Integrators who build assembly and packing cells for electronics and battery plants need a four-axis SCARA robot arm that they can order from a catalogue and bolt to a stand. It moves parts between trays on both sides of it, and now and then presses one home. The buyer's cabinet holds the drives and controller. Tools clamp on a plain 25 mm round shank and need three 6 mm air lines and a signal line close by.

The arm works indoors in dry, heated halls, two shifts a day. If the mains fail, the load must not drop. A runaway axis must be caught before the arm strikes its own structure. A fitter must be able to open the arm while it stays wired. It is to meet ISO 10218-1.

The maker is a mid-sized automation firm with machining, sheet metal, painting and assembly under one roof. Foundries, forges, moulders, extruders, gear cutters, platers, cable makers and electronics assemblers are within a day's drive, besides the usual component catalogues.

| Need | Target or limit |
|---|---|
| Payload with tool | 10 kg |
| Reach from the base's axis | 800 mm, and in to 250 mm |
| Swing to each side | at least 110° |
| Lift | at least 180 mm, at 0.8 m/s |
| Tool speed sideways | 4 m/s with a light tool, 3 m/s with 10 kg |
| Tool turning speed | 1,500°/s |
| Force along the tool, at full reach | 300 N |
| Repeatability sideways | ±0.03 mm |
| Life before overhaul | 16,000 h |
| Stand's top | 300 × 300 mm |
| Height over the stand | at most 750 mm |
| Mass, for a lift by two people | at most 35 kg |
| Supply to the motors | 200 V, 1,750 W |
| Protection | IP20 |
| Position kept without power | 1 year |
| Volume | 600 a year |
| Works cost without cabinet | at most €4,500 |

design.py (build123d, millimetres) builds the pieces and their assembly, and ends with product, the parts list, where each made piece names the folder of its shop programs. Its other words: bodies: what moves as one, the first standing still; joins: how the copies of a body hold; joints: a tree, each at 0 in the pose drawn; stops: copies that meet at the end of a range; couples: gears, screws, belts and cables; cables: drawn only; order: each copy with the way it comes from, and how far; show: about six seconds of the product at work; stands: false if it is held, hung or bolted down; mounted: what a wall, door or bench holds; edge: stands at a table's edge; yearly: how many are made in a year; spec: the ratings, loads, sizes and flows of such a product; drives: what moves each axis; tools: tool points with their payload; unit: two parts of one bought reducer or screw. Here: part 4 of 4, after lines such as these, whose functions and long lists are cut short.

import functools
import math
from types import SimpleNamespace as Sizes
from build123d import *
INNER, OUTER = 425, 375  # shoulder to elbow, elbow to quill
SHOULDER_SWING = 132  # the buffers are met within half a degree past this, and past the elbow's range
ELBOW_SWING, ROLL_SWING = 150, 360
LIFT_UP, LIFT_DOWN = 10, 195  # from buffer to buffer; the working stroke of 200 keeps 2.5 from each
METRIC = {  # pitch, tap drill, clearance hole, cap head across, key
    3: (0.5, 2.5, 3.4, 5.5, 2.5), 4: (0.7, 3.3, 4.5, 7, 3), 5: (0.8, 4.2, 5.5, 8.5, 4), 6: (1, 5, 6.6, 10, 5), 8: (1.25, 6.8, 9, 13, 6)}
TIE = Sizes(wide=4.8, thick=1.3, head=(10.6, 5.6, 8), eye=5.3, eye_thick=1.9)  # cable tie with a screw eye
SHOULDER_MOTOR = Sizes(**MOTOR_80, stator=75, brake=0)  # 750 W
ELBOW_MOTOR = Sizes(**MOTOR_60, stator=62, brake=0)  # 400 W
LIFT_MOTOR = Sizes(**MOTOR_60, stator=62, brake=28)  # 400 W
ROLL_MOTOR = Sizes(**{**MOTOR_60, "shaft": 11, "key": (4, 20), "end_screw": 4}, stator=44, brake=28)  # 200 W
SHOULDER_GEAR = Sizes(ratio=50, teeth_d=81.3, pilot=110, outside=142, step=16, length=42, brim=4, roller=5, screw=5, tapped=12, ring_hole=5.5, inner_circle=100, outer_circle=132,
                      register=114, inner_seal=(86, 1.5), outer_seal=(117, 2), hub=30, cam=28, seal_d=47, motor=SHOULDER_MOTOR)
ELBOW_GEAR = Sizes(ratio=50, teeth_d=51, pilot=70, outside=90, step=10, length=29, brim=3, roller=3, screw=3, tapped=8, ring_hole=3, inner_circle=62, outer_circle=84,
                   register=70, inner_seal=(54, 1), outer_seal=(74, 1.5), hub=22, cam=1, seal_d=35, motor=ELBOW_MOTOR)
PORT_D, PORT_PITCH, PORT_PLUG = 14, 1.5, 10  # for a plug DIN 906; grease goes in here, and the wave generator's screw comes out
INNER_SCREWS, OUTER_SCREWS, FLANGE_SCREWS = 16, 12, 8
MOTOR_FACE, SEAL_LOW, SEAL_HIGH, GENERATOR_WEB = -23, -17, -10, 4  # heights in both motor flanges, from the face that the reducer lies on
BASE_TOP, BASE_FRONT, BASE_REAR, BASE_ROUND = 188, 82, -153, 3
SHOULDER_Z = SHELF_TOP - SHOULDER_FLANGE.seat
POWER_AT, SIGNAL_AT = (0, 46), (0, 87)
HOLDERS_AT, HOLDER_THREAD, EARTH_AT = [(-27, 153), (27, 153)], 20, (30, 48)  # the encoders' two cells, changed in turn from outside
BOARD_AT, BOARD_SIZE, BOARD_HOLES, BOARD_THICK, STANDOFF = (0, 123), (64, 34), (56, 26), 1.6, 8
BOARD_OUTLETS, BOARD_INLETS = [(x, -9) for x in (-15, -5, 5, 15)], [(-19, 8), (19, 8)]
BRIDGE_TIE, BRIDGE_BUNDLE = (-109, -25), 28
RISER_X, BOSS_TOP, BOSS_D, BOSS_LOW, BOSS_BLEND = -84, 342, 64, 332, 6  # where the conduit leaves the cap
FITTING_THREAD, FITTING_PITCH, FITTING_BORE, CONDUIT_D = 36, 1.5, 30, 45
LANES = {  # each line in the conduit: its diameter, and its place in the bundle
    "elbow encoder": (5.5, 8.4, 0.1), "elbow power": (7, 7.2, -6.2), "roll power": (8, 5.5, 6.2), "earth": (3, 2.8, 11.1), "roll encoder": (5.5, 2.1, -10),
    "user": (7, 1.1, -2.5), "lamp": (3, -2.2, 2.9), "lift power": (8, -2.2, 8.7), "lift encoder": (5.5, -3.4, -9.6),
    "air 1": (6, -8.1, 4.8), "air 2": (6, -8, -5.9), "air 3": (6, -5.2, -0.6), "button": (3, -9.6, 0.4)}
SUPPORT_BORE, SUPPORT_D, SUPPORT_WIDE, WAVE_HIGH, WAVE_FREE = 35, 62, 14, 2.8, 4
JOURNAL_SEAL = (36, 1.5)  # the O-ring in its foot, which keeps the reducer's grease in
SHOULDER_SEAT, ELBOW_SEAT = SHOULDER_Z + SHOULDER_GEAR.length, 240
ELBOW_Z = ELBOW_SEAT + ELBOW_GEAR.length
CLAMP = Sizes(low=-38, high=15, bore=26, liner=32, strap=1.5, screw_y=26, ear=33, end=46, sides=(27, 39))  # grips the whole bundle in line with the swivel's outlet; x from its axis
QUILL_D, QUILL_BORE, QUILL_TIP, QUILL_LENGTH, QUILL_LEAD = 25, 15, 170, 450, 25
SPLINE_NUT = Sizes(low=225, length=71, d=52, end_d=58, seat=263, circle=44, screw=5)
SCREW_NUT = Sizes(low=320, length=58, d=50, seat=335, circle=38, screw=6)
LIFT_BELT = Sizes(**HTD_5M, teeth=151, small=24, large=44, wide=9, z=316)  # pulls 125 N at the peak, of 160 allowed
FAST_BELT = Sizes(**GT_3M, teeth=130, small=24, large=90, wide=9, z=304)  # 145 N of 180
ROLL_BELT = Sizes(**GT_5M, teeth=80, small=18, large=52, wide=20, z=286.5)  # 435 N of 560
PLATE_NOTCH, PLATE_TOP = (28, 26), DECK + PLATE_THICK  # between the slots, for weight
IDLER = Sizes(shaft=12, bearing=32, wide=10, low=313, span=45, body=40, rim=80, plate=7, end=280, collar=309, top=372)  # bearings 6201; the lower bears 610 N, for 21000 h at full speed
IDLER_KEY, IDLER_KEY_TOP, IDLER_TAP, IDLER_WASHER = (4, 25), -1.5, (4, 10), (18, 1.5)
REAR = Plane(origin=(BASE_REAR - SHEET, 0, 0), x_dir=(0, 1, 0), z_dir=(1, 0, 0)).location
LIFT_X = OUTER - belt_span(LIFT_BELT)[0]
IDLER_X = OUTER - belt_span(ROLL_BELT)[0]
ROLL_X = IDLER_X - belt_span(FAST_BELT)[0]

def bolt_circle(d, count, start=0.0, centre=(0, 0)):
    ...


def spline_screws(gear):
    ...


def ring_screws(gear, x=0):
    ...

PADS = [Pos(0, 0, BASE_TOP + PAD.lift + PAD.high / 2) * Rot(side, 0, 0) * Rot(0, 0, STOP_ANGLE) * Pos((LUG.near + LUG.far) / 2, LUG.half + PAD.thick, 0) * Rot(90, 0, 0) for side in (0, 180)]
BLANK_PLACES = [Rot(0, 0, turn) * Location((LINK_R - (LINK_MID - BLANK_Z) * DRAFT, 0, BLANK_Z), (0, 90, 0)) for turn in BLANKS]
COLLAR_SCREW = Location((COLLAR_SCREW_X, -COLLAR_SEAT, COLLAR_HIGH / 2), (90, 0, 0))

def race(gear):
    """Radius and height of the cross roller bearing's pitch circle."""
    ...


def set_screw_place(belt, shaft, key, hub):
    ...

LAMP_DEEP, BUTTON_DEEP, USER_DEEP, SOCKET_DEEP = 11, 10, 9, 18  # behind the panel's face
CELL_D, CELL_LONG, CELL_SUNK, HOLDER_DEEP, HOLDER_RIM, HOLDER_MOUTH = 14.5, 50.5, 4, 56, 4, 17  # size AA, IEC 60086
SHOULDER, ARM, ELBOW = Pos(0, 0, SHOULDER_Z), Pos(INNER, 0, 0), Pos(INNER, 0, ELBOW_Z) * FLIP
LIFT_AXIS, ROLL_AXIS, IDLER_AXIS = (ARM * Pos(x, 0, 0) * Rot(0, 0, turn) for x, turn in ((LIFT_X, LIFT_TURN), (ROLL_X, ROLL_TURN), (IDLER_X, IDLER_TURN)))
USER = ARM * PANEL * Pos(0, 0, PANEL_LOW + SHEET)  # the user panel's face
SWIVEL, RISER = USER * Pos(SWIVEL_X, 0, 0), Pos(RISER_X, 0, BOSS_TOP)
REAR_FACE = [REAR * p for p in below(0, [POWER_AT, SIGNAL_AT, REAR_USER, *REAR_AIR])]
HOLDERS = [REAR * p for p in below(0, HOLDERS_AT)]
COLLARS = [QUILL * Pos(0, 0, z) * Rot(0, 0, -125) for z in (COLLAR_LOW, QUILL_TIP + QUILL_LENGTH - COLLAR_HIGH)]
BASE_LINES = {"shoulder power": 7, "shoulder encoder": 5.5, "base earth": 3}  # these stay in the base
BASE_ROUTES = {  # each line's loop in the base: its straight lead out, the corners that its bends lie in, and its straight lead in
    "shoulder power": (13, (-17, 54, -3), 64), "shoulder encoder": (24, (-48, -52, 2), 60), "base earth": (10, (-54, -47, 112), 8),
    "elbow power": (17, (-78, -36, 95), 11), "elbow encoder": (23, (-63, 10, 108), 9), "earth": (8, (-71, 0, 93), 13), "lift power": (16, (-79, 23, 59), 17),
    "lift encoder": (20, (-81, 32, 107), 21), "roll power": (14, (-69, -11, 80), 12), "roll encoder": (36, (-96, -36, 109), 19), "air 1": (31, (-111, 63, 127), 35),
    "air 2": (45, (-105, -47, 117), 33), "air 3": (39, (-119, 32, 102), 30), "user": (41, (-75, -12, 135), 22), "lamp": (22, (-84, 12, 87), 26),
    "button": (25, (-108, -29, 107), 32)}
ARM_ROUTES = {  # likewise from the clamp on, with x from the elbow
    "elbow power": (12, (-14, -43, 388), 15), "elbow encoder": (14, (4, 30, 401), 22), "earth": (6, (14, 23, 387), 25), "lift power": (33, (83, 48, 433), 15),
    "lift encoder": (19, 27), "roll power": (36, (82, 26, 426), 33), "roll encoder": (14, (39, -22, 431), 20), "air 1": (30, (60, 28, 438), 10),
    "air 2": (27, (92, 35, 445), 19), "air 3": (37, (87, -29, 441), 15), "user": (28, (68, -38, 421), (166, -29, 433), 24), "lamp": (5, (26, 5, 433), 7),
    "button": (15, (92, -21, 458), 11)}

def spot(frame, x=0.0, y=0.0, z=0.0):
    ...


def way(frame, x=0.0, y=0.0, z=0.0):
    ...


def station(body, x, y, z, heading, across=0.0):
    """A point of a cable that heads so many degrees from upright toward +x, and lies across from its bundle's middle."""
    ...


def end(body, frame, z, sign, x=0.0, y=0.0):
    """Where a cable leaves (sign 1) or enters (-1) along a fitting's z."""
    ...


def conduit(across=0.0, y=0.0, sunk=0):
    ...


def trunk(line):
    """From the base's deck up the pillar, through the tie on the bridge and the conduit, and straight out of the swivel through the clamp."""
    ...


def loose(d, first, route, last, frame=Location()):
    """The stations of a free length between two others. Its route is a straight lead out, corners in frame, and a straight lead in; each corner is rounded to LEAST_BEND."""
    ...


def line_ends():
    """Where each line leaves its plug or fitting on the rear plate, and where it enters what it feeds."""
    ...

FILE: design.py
def harness():
    """Made and tested on the bench, with a plug at both ends of each line. Its loops in the base let the rear plate stand 100 mm back, where it is unplugged.
    Between the tie on the bridge and the clamp under the swivel it lies loose, and rolls in fittings and conduit: a metre takes the twist of both joints, 282 degrees at most.
    Past the clamp nothing moves, and each line has slack to its plug. Each keeps the place in the bundle that it has in the stretched arm"""
    (starts, stops), (power, signal) = line_ends(), REAR_FACE[:2]
    colours = {"power": "orange", "encoder": "green", "earth": "yellow", "air": "blue", "user": "grey", "lamp": "black", "button": "black"}
    cable = lambda d, colour, *through: {"d": d, "finish": colour + " plastic", "through": list(through)}
    lead = lambda d, colour, first, route, last: cable(d, colour, first, *loose(d, first, route, last), last)
    colour = lambda name: next(colours[word] for word in name.split() if word in colours)
    cables = [cable(CONDUIT_D, "black", *conduit(sunk=12))]
    for name, (d, _, _) in LANES.items():
        first, middle, last = starts[name], trunk(name), stops[name]
        cables.append(cable(d, colour(name), first, *loose(d, first, BASE_ROUTES[name], middle[0]), *middle, *loose(d, middle[-1], ARM_ROUTES[name], last, ARM), last))
    cables += [lead(d, colour(name), starts[name], BASE_ROUTES[name], stops[name]) for name, d in BASE_LINES.items()]
    # The rear plate's own leads stay on it, and enter the sides of its sockets.
    flank = lambda socket, thread, turn, sign: end("base", socket * Pos(0, 0, 3 - SOCKET_DEEP) * Rot(0, 0, turn) * Rot(90, 0, 0), thread / 2 - 1.5, sign)
    cables.append(lead(3, "yellow", flank(power, 32, 150, 1), (9, 11), stops["plate earth"]))
    board = REAR * Pos(*BOARD_AT, STANDOFF + BOARD_THICK)
    for x, y in BOARD_OUTLETS:  # a pair of cores takes the cells' 3.6 V to each encoder's pins
        inlet = flank(signal, 25, math.degrees(math.atan2(x, BOARD_AT[1] + y - SIGNAL_AT[1])), -1)
        cables.append(lead(1.5, "red", end("base", board, 0, 1, x, y), (5.5, 5), inlet))
    for holder, (x, y) in zip(HOLDERS, BOARD_INLETS):  # each holder's two leads run back under it
        for colour, side in (("red", -x / abs(x)), ("black", x / abs(x))):
            tip = spot(holder, 2 * side, 0, -HOLDER_DEEP)
            under = [station("base", tip.X + dx, tip.Y, tip.Z + dz, heading) for dx, dz, heading in ((6, -6, 180), (0, -12, 270), (-26, -12, 270))]
            cables.append(cable(1.5, colour, end("base", holder, -HOLDER_DEEP, -1, 2 * side), *under, end("base", board, 0, -1, x + side, y)))
    return cables


# ---------------------------------------------------------------- the product
def n(name, count, first=1):
    return [f"{name}-{k}" for k in range(first, first + count)]


def one(*names):
    return [f"{name}-1" for name in names]


def made(name, material, finish, **more):
    return {name: {"folder": name.lower().replace(" ", "_"), "material": material, "finish": finish, **more}}


def thread(male, d, pitch, start, stop):
    return {"male": male, "d": d, "pitch": pitch, "from": list(start), "to": list(stop)}


def tapped(size, points, z0, z1):
    return [thread(False, size, METRIC[size][0], (x, y, z0), (x, y, z1)) for x, y in points]


def bought(name, material, finish, grams, threads=(), **more):
    return {"bought": name, "material": material, "finish": finish, "grams": grams, **({"threads": list(threads)} if threads else {}), **more}


def servo(joint, motor, name, grams):
    name, (stator, rotor) = f"AC servo motor {name}, 200 V, 3000 rpm, with 17 bit absolute encoder", grams
    parts = {"stator": bought(name, "aluminium", "black paint", stator), "encoder": bought(name, "PBT-GF30", "dark grey plastic", 90),
             "rotor": bought(name, "steel", "bright steel", rotor, tapped(motor.end_screw, [(0, 0)], motor.reach, motor.reach - 2.5 * motor.end_screw))}
    if motor.brake:
        parts["brake"] = bought(name, "steel", "grey steel", 400)
    return {f"{joint} {part}": entry for part, entry in parts.items()}


def reducer(joint, gear, size, torque, grams):
    name, top = f"strain wave reducer, hat unit {size}, {gear.ratio} to 1, {torque} N m, with cross roller bearing", gear.length - gear.brim
    threads = {"circular spline": tapped(gear.screw, spline_screws(gear), 0, gear.tapped), "bearing ring": tapped(gear.screw, ring_screws(gear), top, gear.step) if gear.ring_hole == gear.screw else []}
    parts = {f"{joint} {part}": bought(name, "alloy steel", "bright steel", g, threads.get(part, ())) for part, g in zip(("circular spline", "bearing ring", "cross rollers", "flexspline", "wave generator"), grams)}
    return {**parts, f"{joint} bearing seal": bought(name, "rubber NBR", "black rubber", 6),
            f"{joint} shaft seal": bought(f"fluoro rubber lip seal {gear.hub} x {gear.seal_d} x 7, for 5000 rpm", "rubber FKM", "black rubber", 10),
            f"{joint} inner O-ring": {"bought": "ORING {}x{}".format(*gear.inner_seal)}, f"{joint} outer O-ring": {"bought": "ORING {}x{}".format(*gear.outer_seal)}}


def lock_nut(d, pitch, across, high, grams):
    return bought(f"hex lock nut M{d}x{pitch}, {across} across flats, {high} high", "brass", "nickel", grams, [thread(False, d, pitch, (0, 0, 0), (0, 0, high))])


def panel_thread(d, pitch, z=-8):
    return [thread(True, d, pitch, (0, 0, 0), (0, 0, z))]


def belt(sizes, grams):
    return bought(f"timing belt {sizes.form}, {sizes.wide} wide, endless, {sizes.teeth * sizes.pitch} long, {sizes.teeth} teeth", "rubber", "black rubber", grams, flexible=True)


def pulley(sizes, teeth, bore, grams, key=0, hub=0):
    screw = set_screw_place(sizes, bore, key, hub)
    threads = [thread(False, 4, 0.7, spot(screw, z=-0.5), spot(screw, z=-4.9))] if hub else []
    return bought(f"timing pulley {sizes.form}, {teeth} teeth, {sizes.wide} mm belt, bore {bore}, keyway", "aluminium 6061", "aluminium", grams, threads)


def key(wide, long):
    return bought(f"parallel key DIN 6885 A {wide} x {wide} x {long}", "steel C45", "bright steel", round(wide * wide * long * 0.0075, 1))


def put(copies, direction=None, travel=0, **more):
    return {"put": copies, **({"from": direction, "travel": travel} if direction else {}), **more}


def group(name, *steps):
    return {"group": name, "steps": list(steps)}


def motor_parts(joint, brake=False):
    return one(*[f"{joint} {part}" for part in ("stator", "rotor", "encoder", "brake")[:3 + brake]])


def reducer_parts(joint):
    return one(*[f"{joint} {part}" for part in ("circular spline", "cross rollers", "bearing ring", "bearing seal", "flexspline", "wave generator")])


def hinge(name, on, moves, x, z, **more):
    return {"name": name, "type": "hinge", "on": on, "moves": moves, "at": [x, 0, z], "axis": [0, 0, 1], **more}


TOP, UNDER, FRONT, BACK, LEFT, RIGHT = [0, 0, 1], [0, 0, -1], [1, 0, 0], [-1, 0, 0], [0, 1, 0], [0, -1, 0]
OUT, IN, AHEAD, ASTERN = way(USER, z=1), way(USER, z=-1), way(USER, x=1), way(USER, x=-1)
WHITE, CAST, BAR = "#f1f1ef paint", "aluminium A356", "aluminium 6061-T6"
BALL_SCREW = "ball screw 25 x 25 on a hollow spline shaft, 450 long, tool end plain for 31, with rotary nut, 8.9 kN"
BALL_SPLINE = "rotary ball spline nut 25 with flanged bearing, 105 N m"
SADDLE = f"steel saddle clamp {CLAMP.high} wide with slit rubber liner, for a bundle of {CLAMP.bore}"
RISER_FITTING, SWIVEL_FITTING = (f"swivel conduit fitting, {form}, M36x1.5" for form in ("straight", "angled"))
# Every screw in a reducer, motor, shaft, pulley, nut or stop goes in with medium thread locker, and the port plugs with sealant.
SCREWS = {
    "ISO7380 M3x8": ["Lid screw", "Board screw"], "ISO7380 M4x6": ["Panel screw"], "ISO7380 M4x8": ["Tie screw", "Clamp screw"], "ISO7380 M4x10": ["Rear plate screw", "Idler end screw", "Cover screw"],
    "ISO7380 M5x16": ["Spline flange screw"], "ISO4762 M3x16": ["Elbow spline screw", "Shoulder buffer screw"], "ISO4762 M3x20": ["Elbow ring screw"], "ISO4762 M4x8": ["Earth screw"], "ISO4762 M4x10": ["Nose stand screw"],
    "ISO4762 M4x12": ["Plate screw"], "ISO4762 M4x16": ["Collar screw", "Retainer screw"], "ISO4762 M4x30": ["Cap screw"],
    "ISO4762 M5x10": ["Stand screw"], "ISO4762 M5x12": ["Idler housing screw", "Wrist motor screw", "Spline pulley screw"], "ISO4762 M5x14": ["Journal screw", "Elbow generator screw"],
    "ISO4762 M5x16": ["Elbow motor screw", "Nut flange screw"], "ISO4762 M5x20": ["Elbow flange screw", "Pedestal screw"], "ISO4762 M5x25": ["Shoulder spline screw"], "ISO4762 M5x45": ["Shoulder ring screw"],
    "ISO4762 M6x12": ["Screw pulley screw"], "ISO4762 M6x16": ["Shoulder generator screw"], "ISO4762 M6x20": ["Shoulder motor screw"], "ISO4762 M8x90": ["Bracket bolt"],
    "ISO4026 M4x5": ["Pulley set screw"], "ISO4026 M4x8": ["Buffer set screw"], "ISO4026 M6x6": ["Blanking screw"],
    "ISO7089 M4": ["Plate washer"], "ISO4032 M4": ["Earth nut"], "ISO2338 5x16": ["Dowel"], "STANDOFF M3x8": ["Standoff"], "STUD M4x10": ["Earth stud"], "CLINCH M4": ["Clinch nut"],
    "BEARING 6201": ["Idler bearing inner", "Idler bearing outer"], "ORING {}x{}".format(*JOURNAL_SEAL): ["Journal O-ring"]}

product = {
    "name": "Four-axis SCARA robot arm, 10 kg, 800 mm",
    "yearly": 600,
    "pieces": {
        **made("Base", CAST, WHITE), **made("Bracket", CAST, WHITE), **made("Inner link", CAST, WHITE), **made("Arm frame", CAST, WHITE),
        **made("Bracket cap", CAST, WHITE, threads=[thread(False, FITTING_THREAD, FITTING_PITCH, (RISER_X, 0, BOSS_TOP), (RISER_X, 0, BOSS_LOW))]),
        **made("Cover", "PC-ABS", "#f4f4f2 plastic"), **made("Shoulder flange", BAR, "aluminium"), **made("Elbow flange", BAR, "aluminium"),
        **made("Journal", BAR, "aluminium"), **made("Bearing retainer", "aluminium 5052-H32", "aluminium"), **made("Link lid", "aluminium 5052-H32", WHITE),
        **made("Base lid", "aluminium 5052-H32", WHITE), **made("Rear plate", "aluminium 5052-H32", WHITE), **made("Battery board", "FR4", "green"), **made("Motor plate", "mild steel S235", "zinc steel"),
        **made("Idler housing", BAR, "aluminium"), **made("Idler shaft", "steel C45", "bright steel"), **made("Idler spacer", BAR, "aluminium"), **made("Nut pedestal", BAR, "aluminium"),
        **made("Spline pulley", BAR, "aluminium"), **made("Pulley flange", BAR, "aluminium"), **made("Screw pulley", BAR, "aluminium"), **made("Stop collar", "steel C45", "chrome"),
        **made("Shoulder buffer", "acetal (POM)", "white plastic"), **made("Elbow buffer", "acetal (POM)", "white plastic"), **made("Bearing cartridge", "steel C45", "blackened steel"),
        **made("Clamp bracket", "steel DC01", "zinc steel"), **made("Nose stand", "aluminium 5052-H32", "aluminium"),
        **made("Left stand", "steel DC01", "zinc steel"), **made("Right stand", "steel DC01", "zinc steel"), **made("User panel", "aluminium 5052-H32", "dark grey paint"),
        **{name: {"bought": size} for size, names in SCREWS.items() for name in names},
        **servo("Shoulder", SHOULDER_MOTOR, "750 W, 2.39 N m, frame 80", (1650, 560)), **servo("Elbow", ELBOW_MOTOR, "400 W, 1.27 N m, frame 60", (800, 260)),
        **servo("Lift", LIFT_MOTOR, "400 W, 1.27 N m, frame 60, brake 24 V", (780, 290)), **servo("Roll", ROLL_MOTOR, "200 W, 0.64 N m, frame 60, brake 24 V", (520, 180)),
        **reducer("Shoulder", SHOULDER_GEAR, 32, 76, (1100, 1000, 140, 280, 420)), **reducer("Elbow", ELBOW_GEAR, 20, 25, (290, 260, 30, 80, 120)),
        "Shoulder key": key(*SHOULDER_MOTOR.key), "Motor key": key(*ELBOW_MOTOR.key), "Roll key": key(*ROLL_MOTOR.key), "Idler key": key(*IDLER_KEY),
        "Power plug": bought("oblong servo power plug, angled, 6 pins, keyed, 250 V, 20 A peak", "PBT-GF30", "black plastic", 5), "Encoder plug": bought("round encoder plug, angled, 7 pins, keyed, 30 V, 1 A", "PBT-GF30", "grey plastic", 4),
        "User plug": bought("round plug, 17 pins, keyed, 30 V, 1.5 A", "PBT-GF30", "grey plastic", 2),
        "Lamp plug": bought("round plug 6, 2 pins, keyed, 30 V, 2 A", "PBT-GF30", "white plastic", 1), "Button plug": bought("round plug 5, 2 pins, keyed, 30 V, 2 A", "PBT-GF30", "white plastic", 1),
        "Harness power plug": bought("round plug, 22 pins, keyed, 250 V, 4 x 23 A and 18 x 13 A, earth first", "PBT-GF30", "black plastic", 22),
        "Harness signal plug": bought("round plug, 26 pins, keyed, 60 V, 2 A", "PBT-GF30", "grey plastic", 10),
        "Bridge tie": bought(f"nylon harness strap {TIE.wide} wide with screw eye, 220 N, drawn to {BRIDGE_BUNDLE}", "PA6", "white plastic", 1.5),
        "Saddle": bought(SADDLE, "steel", "zinc steel", 20), "Saddle liner": bought(SADDLE, "rubber EPDM", "black rubber", 5),
        "Quill": bought(BALL_SCREW, "bearing steel", "steel", 1050),
        "Screw nut": bought(BALL_SCREW, "bearing steel", "grey steel", 400, tapped(SCREW_NUT.screw, bolt_circle(SCREW_NUT.circle, 6), SCREW_NUT.low - SCREW_NUT.seat, SCREW_NUT.low - SCREW_NUT.seat + 10)),
        "Screw nut bearing": bought(BALL_SCREW, "bearing steel", "grey steel", 260),
        "Spline nut": bought(BALL_SPLINE, "bearing steel", "bright steel", 470, tapped(SPLINE_NUT.screw, bolt_circle(SPLINE_NUT.circle, 6), SPLINE_NUT.low + SPLINE_NUT.length - SPLINE_NUT.seat, SPLINE_NUT.low + SPLINE_NUT.length - SPLINE_NUT.seat - 10)),
        "Spline nut bearing": bought(BALL_SPLINE, "bearing steel", "grey steel", 280),
        "Lift belt": belt(LIFT_BELT, 24), "Roll first belt": belt(FAST_BELT, 10), "Roll second belt": belt(ROLL_BELT, 32),
        "Lift motor pulley": pulley(LIFT_BELT, LIFT_BELT.small, LIFT_MOTOR.shaft, 39, LIFT_MOTOR.key[0], -1), "Roll motor pulley": pulley(FAST_BELT, FAST_BELT.small, ROLL_MOTOR.shaft, 17, ROLL_MOTOR.key[0], 1),
        "Idler large pulley": pulley(FAST_BELT, FAST_BELT.large, IDLER.shaft, 88), "Idler small pulley": pulley(ROLL_BELT, ROLL_BELT.small, IDLER.shaft, 27),
        "Idler washer": bought("large washer 4.3 x 18 x 1.5", "steel", "zinc steel", 3),
        "Support bearing inner": bought("deep groove ball bearing 6007-2RS, 35 x 62 x 14", "bearing steel", "bright steel", 50),
        "Support bearing outer": bought("deep groove ball bearing 6007-2RS, 35 x 62 x 14", "bearing steel", "bright steel", 100),
        "Wave washer": bought(f"wave spring washer for a 62 mm bearing bore, 61.6 x 52.3 x 0.7, {WAVE_FREE} free, 120 N at {WAVE_HIGH}", "spring steel", "blackened steel", 5, flexible=True),
        "Journal circlip": bought("shaft circlip DIN 471 35 x 1.5, groove 33 x 1.6", "spring steel", "blackened steel", 4, flexible=True),
        "Idler shaft circlip": bought("shaft circlip DIN 471 12 x 1, groove 11.5 x 1.1", "spring steel", "blackened steel", 0.5, flexible=True),
        "Idler bore circlip": bought("bore circlip DIN 472 32 x 1.2, groove 33.7 x 1.3", "spring steel", "blackened steel", 2.2, flexible=True),
        "Lower buffer": bought("urethane washer 24.2 x 43 x 2", "TPU", "black rubber", 2), "Upper buffer": bought("urethane spring tube 40 x 27 x 35", "TPU", "black rubber", 29),
        "Core plug": bought("push-in hole plug 44, for walls to 6", "LDPE", "white plastic", 3),
        "Port plug": bought("taper screw plug DIN906 M14x1.5, steel, hexagon socket 7", "mild steel S235", "blackened steel", 9.4, panel_thread(PORT_D, PORT_PITCH, -PORT_PLUG)),
        "Riser seat": bought(RISER_FITTING, "PA6", "black plastic", 14, panel_thread(FITTING_THREAD, FITTING_PITCH, -9)), "Riser sleeve": bought(RISER_FITTING, "PA6", "black plastic", 20),
        "Swivel seat": bought(SWIVEL_FITTING, "PA6", "black plastic", 15, panel_thread(FITTING_THREAD, FITTING_PITCH, -9)), "Swivel elbow": bought(SWIVEL_FITTING, "PA6", "black plastic", 62),
        "Power socket": bought("circular bulkhead connector M32, plugged from both sides, 22 pins, 250 V, 4 x 23 A and 18 x 13 A", "aluminium", "black plastic", 70, panel_thread(32, 1.5)),
        "Signal socket": bought("circular bulkhead connector M25, plugged from both sides, 26 pins, 60 V, 2 A", "aluminium", "black plastic", 35, panel_thread(25, 1.5)),
        "User socket": bought("circular connector M12 A, 17 pins, panel, front mount, 30 V, 1.5 A", "brass", "dark grey plastic", 12, panel_thread(12, 1)),
        "Air union": bought("bulkhead push-in union for 6 mm tube, M12x1", "brass", "nickel", 14, panel_thread(12, 1, 10)),
        "Air elbow": bought("bulkhead push-in elbow for 6 mm tube, M12x1", "brass", "nickel", 16, panel_thread(12, 1, 10)),
        "Lamp body": bought("signal lamp 16 mm, LED, 24 V DC, amber", "PC", "black plastic", 9, panel_thread(16, 1, -9)), "Lamp lens": bought("signal lamp 16 mm, LED, 24 V DC, amber", "PC", "#e8940c plastic", 3),
        "Brake button": bought("brake release button M12x1, normally open, 24 V, 2 A", "stainless steel", "steel", 9, panel_thread(12, 1)),
        "Panel nut": lock_nut(12, 1, 15, 2.5, 2), "Lamp nut": lock_nut(16, 1, 19, 2.5, 2), "Signal socket nut": lock_nut(25, 1.5, 30, 3.5, 8), "Power socket nut": lock_nut(32, 1.5, 36, 4, 11),
        "Swivel nut": bought("slotted ring nut M36x1.5, 44 across, 5 high", "brass", "nickel", 20, [thread(False, FITTING_THREAD, FITTING_PITCH, (0, 0, 0), (0, 0, 5))]),
        "Cell holder": bought("panel battery holder 1 x AA, M20x1, with sprung contact and plugged leads", "PA6", "black plastic", 9, panel_thread(HOLDER_THREAD, 1, -9) + [thread(False, HOLDER_MOUTH, 1, (0, 0, HOLDER_RIM), (0, 0, -CELL_SUNK))]),
        "Holder cap": bought("contact cap M17x1 for a panel battery holder", "PA6", "black plastic", 3, [thread(True, HOLDER_MOUTH, 1, (0, 0, HOLDER_RIM), (0, 0, -1))]), "Holder nut": lock_nut(HOLDER_THREAD, 1, 24, 3, 5),
        "Lithium cell": bought("primary lithium thionyl chloride cell ER14505, AA, 3.6 V, 2.6 Ah", "steel", "#6a3fa0 plastic", 18),
        "Earth terminal": bought("ring terminal M4 with locking teeth, 1.5 mm2", "copper", "tin", 1),
    },
    "bodies": {
        "base": one("Base"),
        "shoulder rotor": one("Shoulder rotor", "Shoulder key", "Shoulder wave generator", "Shoulder generator screw"),
        "link": one("Inner link", "Link lid", "Journal", "Journal O-ring", "Support bearing inner", "Journal circlip", "Shoulder circular spline", "Shoulder cross rollers", "Shoulder inner O-ring",
                    "Elbow bearing ring", "Elbow bearing seal", "Elbow flexspline", "Elbow outer O-ring")
        + n("Core plug", 2) + n("Blanking screw", 2) + n("Port plug", 2) + n("Lid screw", 3) + n("Journal screw", 6) + n("Shoulder spline screw", INNER_SCREWS) + n("Elbow ring screw", OUTER_SCREWS),
        "arm": one("Arm frame", "Cover", "Elbow buffer", "Buffer set screw", "Elbow flange", "Elbow shaft seal", "Elbow circular spline", "Elbow cross rollers", "Elbow inner O-ring", "Elbow stator", "Elbow encoder",
                   "Lift stator", "Lift brake", "Lift encoder", "Roll stator", "Roll brake", "Roll encoder", "Idler housing", "Idler spacer", "Idler bore circlip", "Lift belt", "Roll first belt", "Roll second belt",
                   "Spline nut bearing", "Screw nut bearing", "Nut pedestal", "Left stand", "Right stand", "Nose stand", "Clamp bracket", "Saddle", "Saddle liner",
                   "Earth screw", "User panel", "Swivel seat", "Swivel nut", "Lamp body", "Lamp lens", "Lamp nut", "Lamp plug", "Brake button", "Button plug")
        + n("Elbow flange screw", FLANGE_SCREWS) + n("Elbow spline screw", INNER_SCREWS) + n("Elbow motor screw", 4) + n("Motor plate", 3) + n("Plate washer", 12) + n("Plate screw", 12) + n("Wrist motor screw", 8)
        + n("Power plug", 3, 2) + n("Encoder plug", 3, 2) + n("Idler housing screw", 4) + n("Idler bearing outer", 2) + n("Pedestal screw", 4) + n("Spline flange screw", 6) + n("Nut flange screw", 6) + n("Dowel", 3, 4)
        + n("Stand screw", 4) + n("Nose stand screw", 2) + n("Clinch nut", 16) + n("Clamp screw", 6) + n("Panel screw", 4) + n("Cover screw", 6) + n("Air elbow", 3) + n("Panel nut", 5, 5) + ["User socket-2", "User plug-2", "Earth terminal-2"],
        "elbow rotor": one("Elbow rotor", "Motor key", "Elbow wave generator", "Elbow generator screw"),
        "lift rotor": one("Lift rotor", "Lift motor pulley", "Pulley set screw") + ["Motor key-2"],
        "roll rotor": one("Roll rotor", "Roll motor pulley", "Roll key") + ["Pulley set screw-2"],
        "idler": one("Idler shaft", "Idler shaft circlip", "Idler key", "Idler large pulley", "Idler small pulley", "Idler washer", "Idler end screw") + n("Idler bearing inner", 2),
        "spline nut": one("Spline nut", "Spline pulley", "Pulley flange") + n("Spline pulley screw", 6),
        "screw nut": one("Screw nut", "Screw pulley", "Upper buffer") + n("Screw pulley screw", 6),
        "quill": one("Quill", "Lower buffer") + n("Stop collar", 2) + n("Collar screw", 2),
        "swivel": one("Swivel elbow"),
        "riser": one("Riser sleeve"),
    },
    "joins": [
        *[[copy, "Rear plate-1", "press"] for copy in n("Standoff", 4) + one("Earth stud")],
        *[[nut, sheet, "press"] for nut, sheet in zip(n("Clinch nut", 16), 4 * one("Right stand", "Left stand") + 6 * one("Clamp bracket") + 2 * one("Nose stand"))],
        *[[dowel, casting, "press"] for dowel, casting in zip(n("Dowel", 6), 3 * one("Base") + 3 * one("Arm frame"))],
        # The plugs latch in their sockets
        *[[f"{kind} plug-{k}", f"{joint} encoder-1", "press"] for kind in ("Power", "Encoder") for k, joint in enumerate(("Shoulder", "Elbow", "Lift", "Roll"), 1)],
        *[[f"User plug-{k}", f"User socket-{k}", "press"] for k in (1, 2)], ["Lamp plug-1", "Lamp body-1", "press"], ["Button plug-1", "Brake button-1", "press"],
        ["Harness power plug-1", "Power socket-1", "press"], ["Harness signal plug-1", "Signal socket-1", "press"],
        *[[f"{joint} shaft seal-1", f"{joint} flange-1", "press"] for joint in ("Shoulder", "Elbow")],
        *[[plug, "Inner link-1", "snap"] for plug in n("Core plug", 2)], *[[inner, "Idler shaft-1", "press"] for inner in n("Idler bearing inner", 2)],
        *[[collar, "Quill-1", "clamp"] for collar in n("Stop collar", 2)],
        ["Support bearing inner-1", "Journal-1", "press"], ["Pulley flange-1", "Spline pulley-1", "press"], ["Lower buffer-1", "Stop collar-1", "glue"], ["Upper buffer-1", "Screw nut-1", "glue"],
    ],
    "joints": [
        hinge("shoulder", "base", "link", 0, SHOULDER_SEAT - race(SHOULDER_GEAR)[1], range=[-SHOULDER_SWING, SHOULDER_SWING]),
        hinge("elbow", "link", "arm", INNER, ELBOW_Z - race(ELBOW_GEAR)[1], range=[-ELBOW_SWING, ELBOW_SWING]),
        hinge("roll", "arm", "spline nut", INNER + OUTER, SPLINE_NUT.seat, range=[-ROLL_SWING, ROLL_SWING]),
        {"name": "lift", "type": "slide", "on": "spline nut", "moves": "quill", "at": [INNER + OUTER, 0, SPLINE_NUT.seat], "axis": [0, 0, 1], "range": [-LIFT_DOWN, LIFT_UP]},
        hinge("shoulder motor", "base", "shoulder rotor", 0, SHOULDER_Z + MOTOR_FACE), hinge("elbow motor", "arm", "elbow rotor", INNER, ELBOW_Z - MOTOR_FACE),
        hinge("screw nut", "arm", "screw nut", INNER + OUTER, SCREW_NUT.seat), hinge("lift motor", "arm", "lift rotor", INNER + LIFT_X, PLATE_TOP),
        hinge("idler", "arm", "idler", INNER + IDLER_X, PLATE_TOP), hinge("roll motor", "arm", "roll rotor", INNER + ROLL_X, PLATE_TOP),
        {"name": "swivel", "type": "hinge", "on": "arm", "moves": "swivel", "at": list(spot(SWIVEL, z=6)), "axis": OUT, "range": [-ELBOW_SWING, ELBOW_SWING]},
        hinge("riser", "base", "riser", RISER_X, BOSS_TOP + 3.5, slack=True),  # turns freely with the conduit
    ],
    "stops": [{"joint": "lift", "at": LIFT_UP, "between": ["Lower buffer-1", "Spline nut-1"]}, {"joint": "lift", "at": -LIFT_DOWN, "between": ["Stop collar-2", "Upper buffer-1"]}],
    "couples": [
        {"follows": "shoulder motor", "drive": "shoulder", "ratio": SHOULDER_GEAR.ratio + 1, "between": ["Shoulder wave generator-1", "Shoulder circular spline-1"], "unit": True},  # the flexspline stands still
        {"follows": "elbow motor", "drive": "elbow", "ratio": ELBOW_GEAR.ratio, "between": ["Elbow wave generator-1", "Elbow flexspline-1"], "unit": True},
        {"follows": "screw nut", "drive": "lift", "ratio": -360 / QUILL_LEAD, "between": ["Screw nut-1", "Quill-1"], "unit": True},
        {"follows": "lift motor", "drive": "screw nut", "between": ["Lift motor pulley-1", "Screw pulley-1"], "belt": "Lift belt-1"},
        {"follows": "idler", "drive": "roll", "between": ["Idler small pulley-1", "Spline pulley-1"], "belt": "Roll second belt-1"},
        {"follows": "roll motor", "drive": "idler", "between": ["Roll motor pulley-1", "Idler large pulley-1"], "belt": "Roll first belt-1"},
        {"follows": "swivel", "drive": "elbow", "ratio": -1, "cable": True},  # the swivel is free, and the conduit's stiffness keeps it turned toward the shoulder
    ],
    # The drivers of shoulder and elbow trip above these speeds, whatever the payload, so that the stops can catch 10 kg. The speeds of lift and roll are those with a light tool.
    # Each driver's torque limit is set to its peak. The lift's peak serves to speed up its own rotor, nut and quill: its driver takes that share off, and trips at 400 N of thrust on the tool.
    "drives": [
        {"joint": "shoulder", "by": ["Shoulder stator-1", "Shoulder rotor-1"], "rated": 76, "peak": 216, "speed": 260},  # the reducer's ratings; 2210 rpm through 51:1
        {"joint": "elbow", "by": ["Elbow stator-1", "Elbow rotor-1"], "rated": 25, "peak": 56, "speed": 360},  # the reducer's ratings; 3000 rpm through 50:1
        {"joint": "lift", "by": ["Lift stator-1", "Lift rotor-1"], "rated": 480, "peak": 1000, "speed": 1100, "brake": True, "with": "roll"},  # 1.27 N m through 44:24 and a lead of 25
        {"joint": "roll", "by": ["Roll stator-1", "Roll rotor-1"], "rated": 6.5, "peak": 18, "speed": 2400, "brake": True},  # 0.64 N m through 90:24 and 52:18
    ],
    "tools": [{"on": "Quill-1", "at": [INNER + OUTER, 0, QUILL_TIP], "payload_kg": 10}],

    # Supply: the control cabinet (220 V single phase, left out) holds the four servo drivers, their braking resistors and 16 A breaker, the fused 24 V and 5 V supplies and the stop circuit.
    # Motor rails, three phases and earth at 200 V, by the power socket, the orange cables (0.75 mm2, screened) and the oblong plugs: shoulder 4.8 A, elbow and lift 2.8 A, roll 1.5 A; the torque limits keep the peaks under 3 times these.
    # Brakes of lift and roll: 24 V, 0.3 A each, from the cabinet's brake relays, as two more cores of their orange cables.
    # Encoders: 5 V, 0.1 A each, and RS-485 to their drivers, by the signal socket, the green cables and the round plugs.
    # Back-up: 3.6 V, 0.4 mA in all, from two cells (1.5 years without power), each through its own fuse and diode on the battery board, and the red leads; one holds the counts while the other is changed.
    # Lamp (24 V, 20 mA, lit while the drives are on) and brake release button (24 V input): signal socket, black cables. Tool lines: user sockets, grey cable; air: blue tubes.
    # The emergency stop on cabinet and pendant is of category 1 (IEC 60204-1): the drivers brake all four axes at their peak torque, which stops the shoulder within 0.3 s and 40 degrees from full speed.
    # After 0.6 s a safety timer opens both channels of their safe torque off and drops the brake relays. Then, and on a fault or loss of mains, normally closed relays put the motors' windings on dynamic braking resistors.
    # Earth: a yellow lead each from the power socket to rear plate, base casting and arm frame; bracket, cap, stands and panel are bolted to these on bare faces. The inner link holds nothing electric.
    "cables": harness(),
    "order": [
        group("base casting", put(one("Base")), put(one("Base lid"), UNDER, 10), put(n("Lid screw", 4, 4), UNDER, 15)),
        put(["@base casting"]), put(n("Dowel", 3), TOP, 50),
        group("shoulder drive", put(one("Shoulder flange")), put(one("Shoulder shaft seal"), TOP, 30),
              group("shoulder servo", put(motor_parts("Shoulder")), put(one("Shoulder key"), FRONT, 10)), put(["@shoulder servo"], UNDER, 45), put(n("Shoulder motor screw", 4), UNDER, 100)),
        put(["@shoulder drive"], TOP, 165),
        group("shoulder reducer", put(reducer_parts("Shoulder")), put(one("Shoulder outer O-ring"), UNDER, 10)),
        put(["@shoulder reducer"], TOP, 60), put(n("Shoulder ring screw", OUTER_SCREWS), TOP, 60), put(one("Shoulder generator screw"), TOP, 50), put(one("Shoulder inner O-ring"), TOP, 10),
        *[put([copy], way(place, z=1), 35) for name in ("Shoulder buffer", "Shoulder buffer screw") for copy, place in zip(n(name, 2), PADS)],
        # On the bench the journal is trued to 0.01 to the link's reducer seat, and tightened. The bearing is pressed on by its inner ring while that seat stands on an anvil, so no force passes the reducer.
        group("inner link", put(one("Inner link")), put(n("Core plug", 2), UNDER, 20), *[put([copy], way(place, z=1), 10) for copy, place in zip(n("Blanking screw", 2), BLANK_PLACES)],
              group("sealed journal", put(one("Journal")), put(one("Journal O-ring"), UNDER, 10)), put(["@sealed journal"], TOP, 45), put(n("Journal screw", 6), TOP, 80),
              put(one("Support bearing inner", "Support bearing outer"), TOP, 25), put(one("Journal circlip"), TOP, 10)),
        # The link is shifted within its seat's play until a dial gauge on the journal's end shows 0.01 as it is swung, and then tightened.
        put(["@inner link"], TOP, 40), put(n("Shoulder spline screw", INNER_SCREWS), TOP, 80), put(one("Port plug"), TOP, 75),
        # The bearing centres the loose cartridge; the link is swung from stop to stop before the retainer's screws clamp it.
        put(one("Bracket"), TOP, 40), put(n("Bracket bolt", 3), TOP, 115), put(one("Bearing cartridge"), TOP, 25),
        put(one("Wave washer"), TOP, 10), put(one("Bearing retainer"), TOP, 10), put(n("Retainer screw", 6), TOP, 20),
        group("outer arm", put(one("Arm frame")), put(one("Elbow buffer"), UNDER, 20), put(one("Buffer set screw"), FRONT, 10), put(n("Dowel", 3, 4), TOP, 55),
              group("elbow adapter", put(one("Elbow flange")), put(one("Elbow shaft seal"), UNDER, 30), put(one("Elbow inner O-ring"), UNDER, 10)),
              put(["@elbow adapter"], TOP, 70), put(n("Elbow flange screw", FLANGE_SCREWS), TOP, 55), put(reducer_parts("Elbow"), UNDER, 40), put(n("Elbow spline screw", INNER_SCREWS), TOP, 65),
              group("elbow servo", put(motor_parts("Elbow")), put(one("Motor key"), FRONT, 10)),
              put(["@elbow servo"], TOP, 70), put(n("Elbow motor screw", 4), TOP, 85), put(one("Elbow generator screw"), UNDER, 40), put(one("Elbow outer O-ring"), UNDER, 10),
              put(one("Spline nut bearing", "Spline nut"), TOP, 110), put(n("Spline flange screw", 6), TOP, 70),
              group("spline wheel", put(one("Spline pulley")), put(one("Pulley flange"), UNDER, 10)), put(["@spline wheel"], TOP, 60), put(n("Spline pulley screw", 6), TOP, 40),
              # Each endless belt is laid on the flange of its large pulley while that is still open above. Idler and motors then dip through the slack loops, and their plates draw the belts taut.
              put(one("Roll second belt"), TOP, 55),
              group("lift nut", put(one("Screw nut", "Screw nut bearing")), put(one("Nut pedestal"), UNDER, 20), put(n("Nut flange screw", 6), TOP, 30),
                    group("screw wheel", put(one("Screw pulley")), put(one("Lift belt"), TOP, 15)), put(["@screw wheel"], UNDER, 20),
                    put(n("Screw pulley screw", 6), UNDER, 25), put(one("Upper buffer"), TOP, 10)),
              put(["@lift nut"], TOP, 60), put(n("Pedestal screw", 4), TOP, 30),
              # The quill's plain end can't pass the spline nut's balls. It goes in from below, and pushes out the sleeves that keep the balls in both nuts.
              put(one("Quill"), UNDER, 400), put(["Stop collar-2"], TOP, 20), put(["Collar screw-2"], way(COLLARS[1] * COLLAR_SCREW, z=1), 30),
              put(one("Lower buffer"), UNDER, 50), put(one("Stop collar"), UNDER, 50), put(one("Collar screw"), way(COLLARS[0] * COLLAR_SCREW, z=1), 30),
              group("idler unit", put(one("Idler shaft")), put(one("Idler bearing inner", "Idler bearing outer"), TOP, 65), put(one("Idler housing"), UNDER, 100), put(one("Idler spacer"), TOP, 55),
                    put(["Idler bearing inner-2", "Idler bearing outer-2"], TOP, 20), put(one("Idler shaft circlip", "Idler bore circlip"), TOP, 10), put(["Motor plate-3"], UNDER, 55), put(n("Idler housing screw", 4), TOP, 20),
                    put(one("Idler key"), way(IDLER_AXIS, x=1), 10), group("idler wheel", put(one("Idler large pulley")), put(one("Roll first belt"), TOP, 15)), put(["@idler wheel"], UNDER, 35),
                    put(one("Idler small pulley"), UNDER, 25), put(one("Idler washer"), UNDER, 8), put(one("Idler end screw"), UNDER, 15)),
              put(["@idler unit"], TOP, 60),
              group("roll servo", put(motor_parts("Roll", True)), put(["Motor plate-2"], UNDER, 40), put(n("Wrist motor screw", 4, 5), TOP, 85), put(one("Roll key"), way(ROLL_AXIS, x=1), 10),
                    put(one("Roll motor pulley"), UNDER, 30), put(["Pulley set screw-2"], way(ROLL_AXIS, x=1), 10)),
              put(["@roll servo"], TOP, 40),
              group("lift servo", put(motor_parts("Lift", True)), put(one("Motor plate"), UNDER, 40), put(n("Wrist motor screw", 4), TOP, 100), put(["Motor key-2"], way(LIFT_AXIS, x=1), 10),
                    put(one("Lift motor pulley"), UNDER, 30), put(one("Pulley set screw"), way(LIFT_AXIS, x=1), 10)),
              put(["@lift servo"], TOP, 40), put(n("Plate washer", 12), TOP, 10), put(n("Plate screw", 12), TOP, 20),
              group("left leg", put(one("Left stand")), put(n("Clinch nut", 8)[1::2], IN, 8)), group("right leg", put(one("Right stand")), put(n("Clinch nut", 8)[::2], IN, 8)),
              put(["@left leg"], [0, 1, 0.3], 40), put(["@right leg"], [0, -1, 0.3], 40), put(n("Stand screw", 4), TOP, 20),
              group("clamp", put(one("Clamp bracket")), put(n("Clinch nut", 2, 9), LEFT, 4), put(n("Clinch nut", 2, 11), RIGHT, 4), put(n("Clinch nut", 2, 13), AHEAD, 4)),
              put(["@clamp"], ASTERN, 70), put(n("Clamp screw", 2), RIGHT, 15), put(n("Clamp screw", 2, 3), LEFT, 15),
              group("nose leg", put(one("Nose stand")), put(n("Clinch nut", 2, 15), UNDER, 8)), put(["@nose leg"], path=[[0, 0, 60], [-25, 0, 0], [0, 0, 240]]), put(n("Nose stand screw", 2), TOP, 20)),
        put(["@outer arm"], TOP, 40), put(n("Elbow ring screw", OUTER_SCREWS), UNDER, 60), put(["Port plug-2"], UNDER, 45), put(one("Link lid"), UNDER, 10), put(n("Lid screw", 3), UNDER, 15),
        # The harness goes in at the window, small plugs first: up the pillar, through tie, cap and conduit, and through the cover, which waits on the conduit, into the swivel.
        put(one("Bridge tie"), TOP, 10), put(one("Tie screw"), TOP, 15), put(one("Bracket cap"), TOP, 30), put(n("Cap screw", 4), TOP, 50), put(one("Riser seat", "Riser sleeve"), TOP, 15),
        group("panel", put(one("User panel")), put(one("Lamp body", "Lamp lens"), OUT, 20), put(["Brake button-1", "User socket-2"], OUT, 20), put(one("Lamp nut") + n("Panel nut", 2, 5), IN, 20),
              put(n("Air elbow", 3), IN, 20), put(n("Panel nut", 3, 7), OUT, 20), put(one("Swivel seat", "Swivel elbow"), OUT, 20), put(one("Swivel nut"), IN, 20)),
        put(["@panel"], OUT, 30), put(n("Panel screw", 4), OUT, 20), put(one("Saddle", "Saddle liner"), ASTERN, 50), put(n("Clamp screw", 2, 5), ASTERN, 15),
        put(one("Lamp plug", "Button plug"), path=[way(USER, z=-7), [0, 27, 0], [0, 0, -25], [0, 45, 0]]), put(["User plug-2"], path=[way(USER, z=-7), [50, 0, 0]]),
        put(["Earth terminal-2"], TOP, 10), put(one("Earth screw"), TOP, 15),
        *[put(copies, path=[[0, 0, 7], aside]) for copies, aside in ((["Power plug-2", "Encoder plug-2"], [-50, 0, 0]), (["Power plug-3"], [0, 70, 0]), (["Encoder plug-3"], [0, -70, 0]),
                                                                     (["Power plug-4", "Encoder plug-4"], [50, 0, 0]))],
        put(one("Cover"), TOP, 310, aside={"Swivel elbow-1": [30, 0, 20]}), put(n("Cover screw", 4), OUT, 20), put(n("Cover screw", 2, 5), TOP, 25),
        # Through the open window: the shoulder's plugs and the casting's earth. The rear plate is plugged while it stands back from the base.
        put(one("Power plug", "Encoder plug"), UNDER, 10), put(["Earth terminal-3"], BACK, 10), put(["Earth screw-2"], BACK, 15),
        group("rear", put(one("Rear plate")), put(n("Standoff", 4) + one("Earth stud"), BACK, 15), put(one("Power socket", "Signal socket", "User socket"), BACK, 25),
              put(one("Power socket nut", "Signal socket nut", "Panel nut"), FRONT, 25), put(n("Air union", 3), FRONT, 20), put(n("Panel nut", 3, 2), BACK, 20),
              put(n("Cell holder", 2), BACK, 60), put(n("Holder nut", 2), FRONT, 60), put(one("Battery board", "Earth terminal"), FRONT, 15), put(n("Board screw", 4) + one("Earth nut"), FRONT, 15),
              put(one("Harness power plug", "Harness signal plug", "User plug"), FRONT, 15)),
        put(["@rear"], BACK, 60), put(n("Rear plate screw", 6), BACK, 15), put(n("Lithium cell", 2), BACK, 60), put(n("Holder cap", 2), BACK, 10),
        # Zeroing: pins through the link hold shoulder and elbow at 0, and the gauge in the chin holds lift and roll, while the encoders are set.
    ],
    "show": [
        {"move": {"shoulder": -40, "elbow": 75, "roll": 90}, "seconds": 1}, {"move": {"lift": -150}, "seconds": 0.5}, {"move": {"lift": 0}, "seconds": 0.5},
        {"move": {"shoulder": 70, "elbow": -85, "roll": -180}, "seconds": 1.5}, {"move": {"lift": -160}, "seconds": 0.5}, {"move": {"roll": 200}, "seconds": 0.7},
        {"move": {"lift": 0}, "seconds": 0.5}, {"move": {"shoulder": 0, "elbow": 0, "roll": 0}, "seconds": 1},
    ],
    "stands": False, "mounted": ["Base-1"], "edge": [1, 0, BASE_FRONT + 20],
    "spec": {"grams": 25500, "volts": 200, "watts": 1750, "ip": 20,
             "loads": [{"on": "Quill-1", "newtons": 300, "way": UNDER, "at": [INNER + OUTER, 0, QUILL_TIP]}]},  # the payload, lifted at 2 g
}
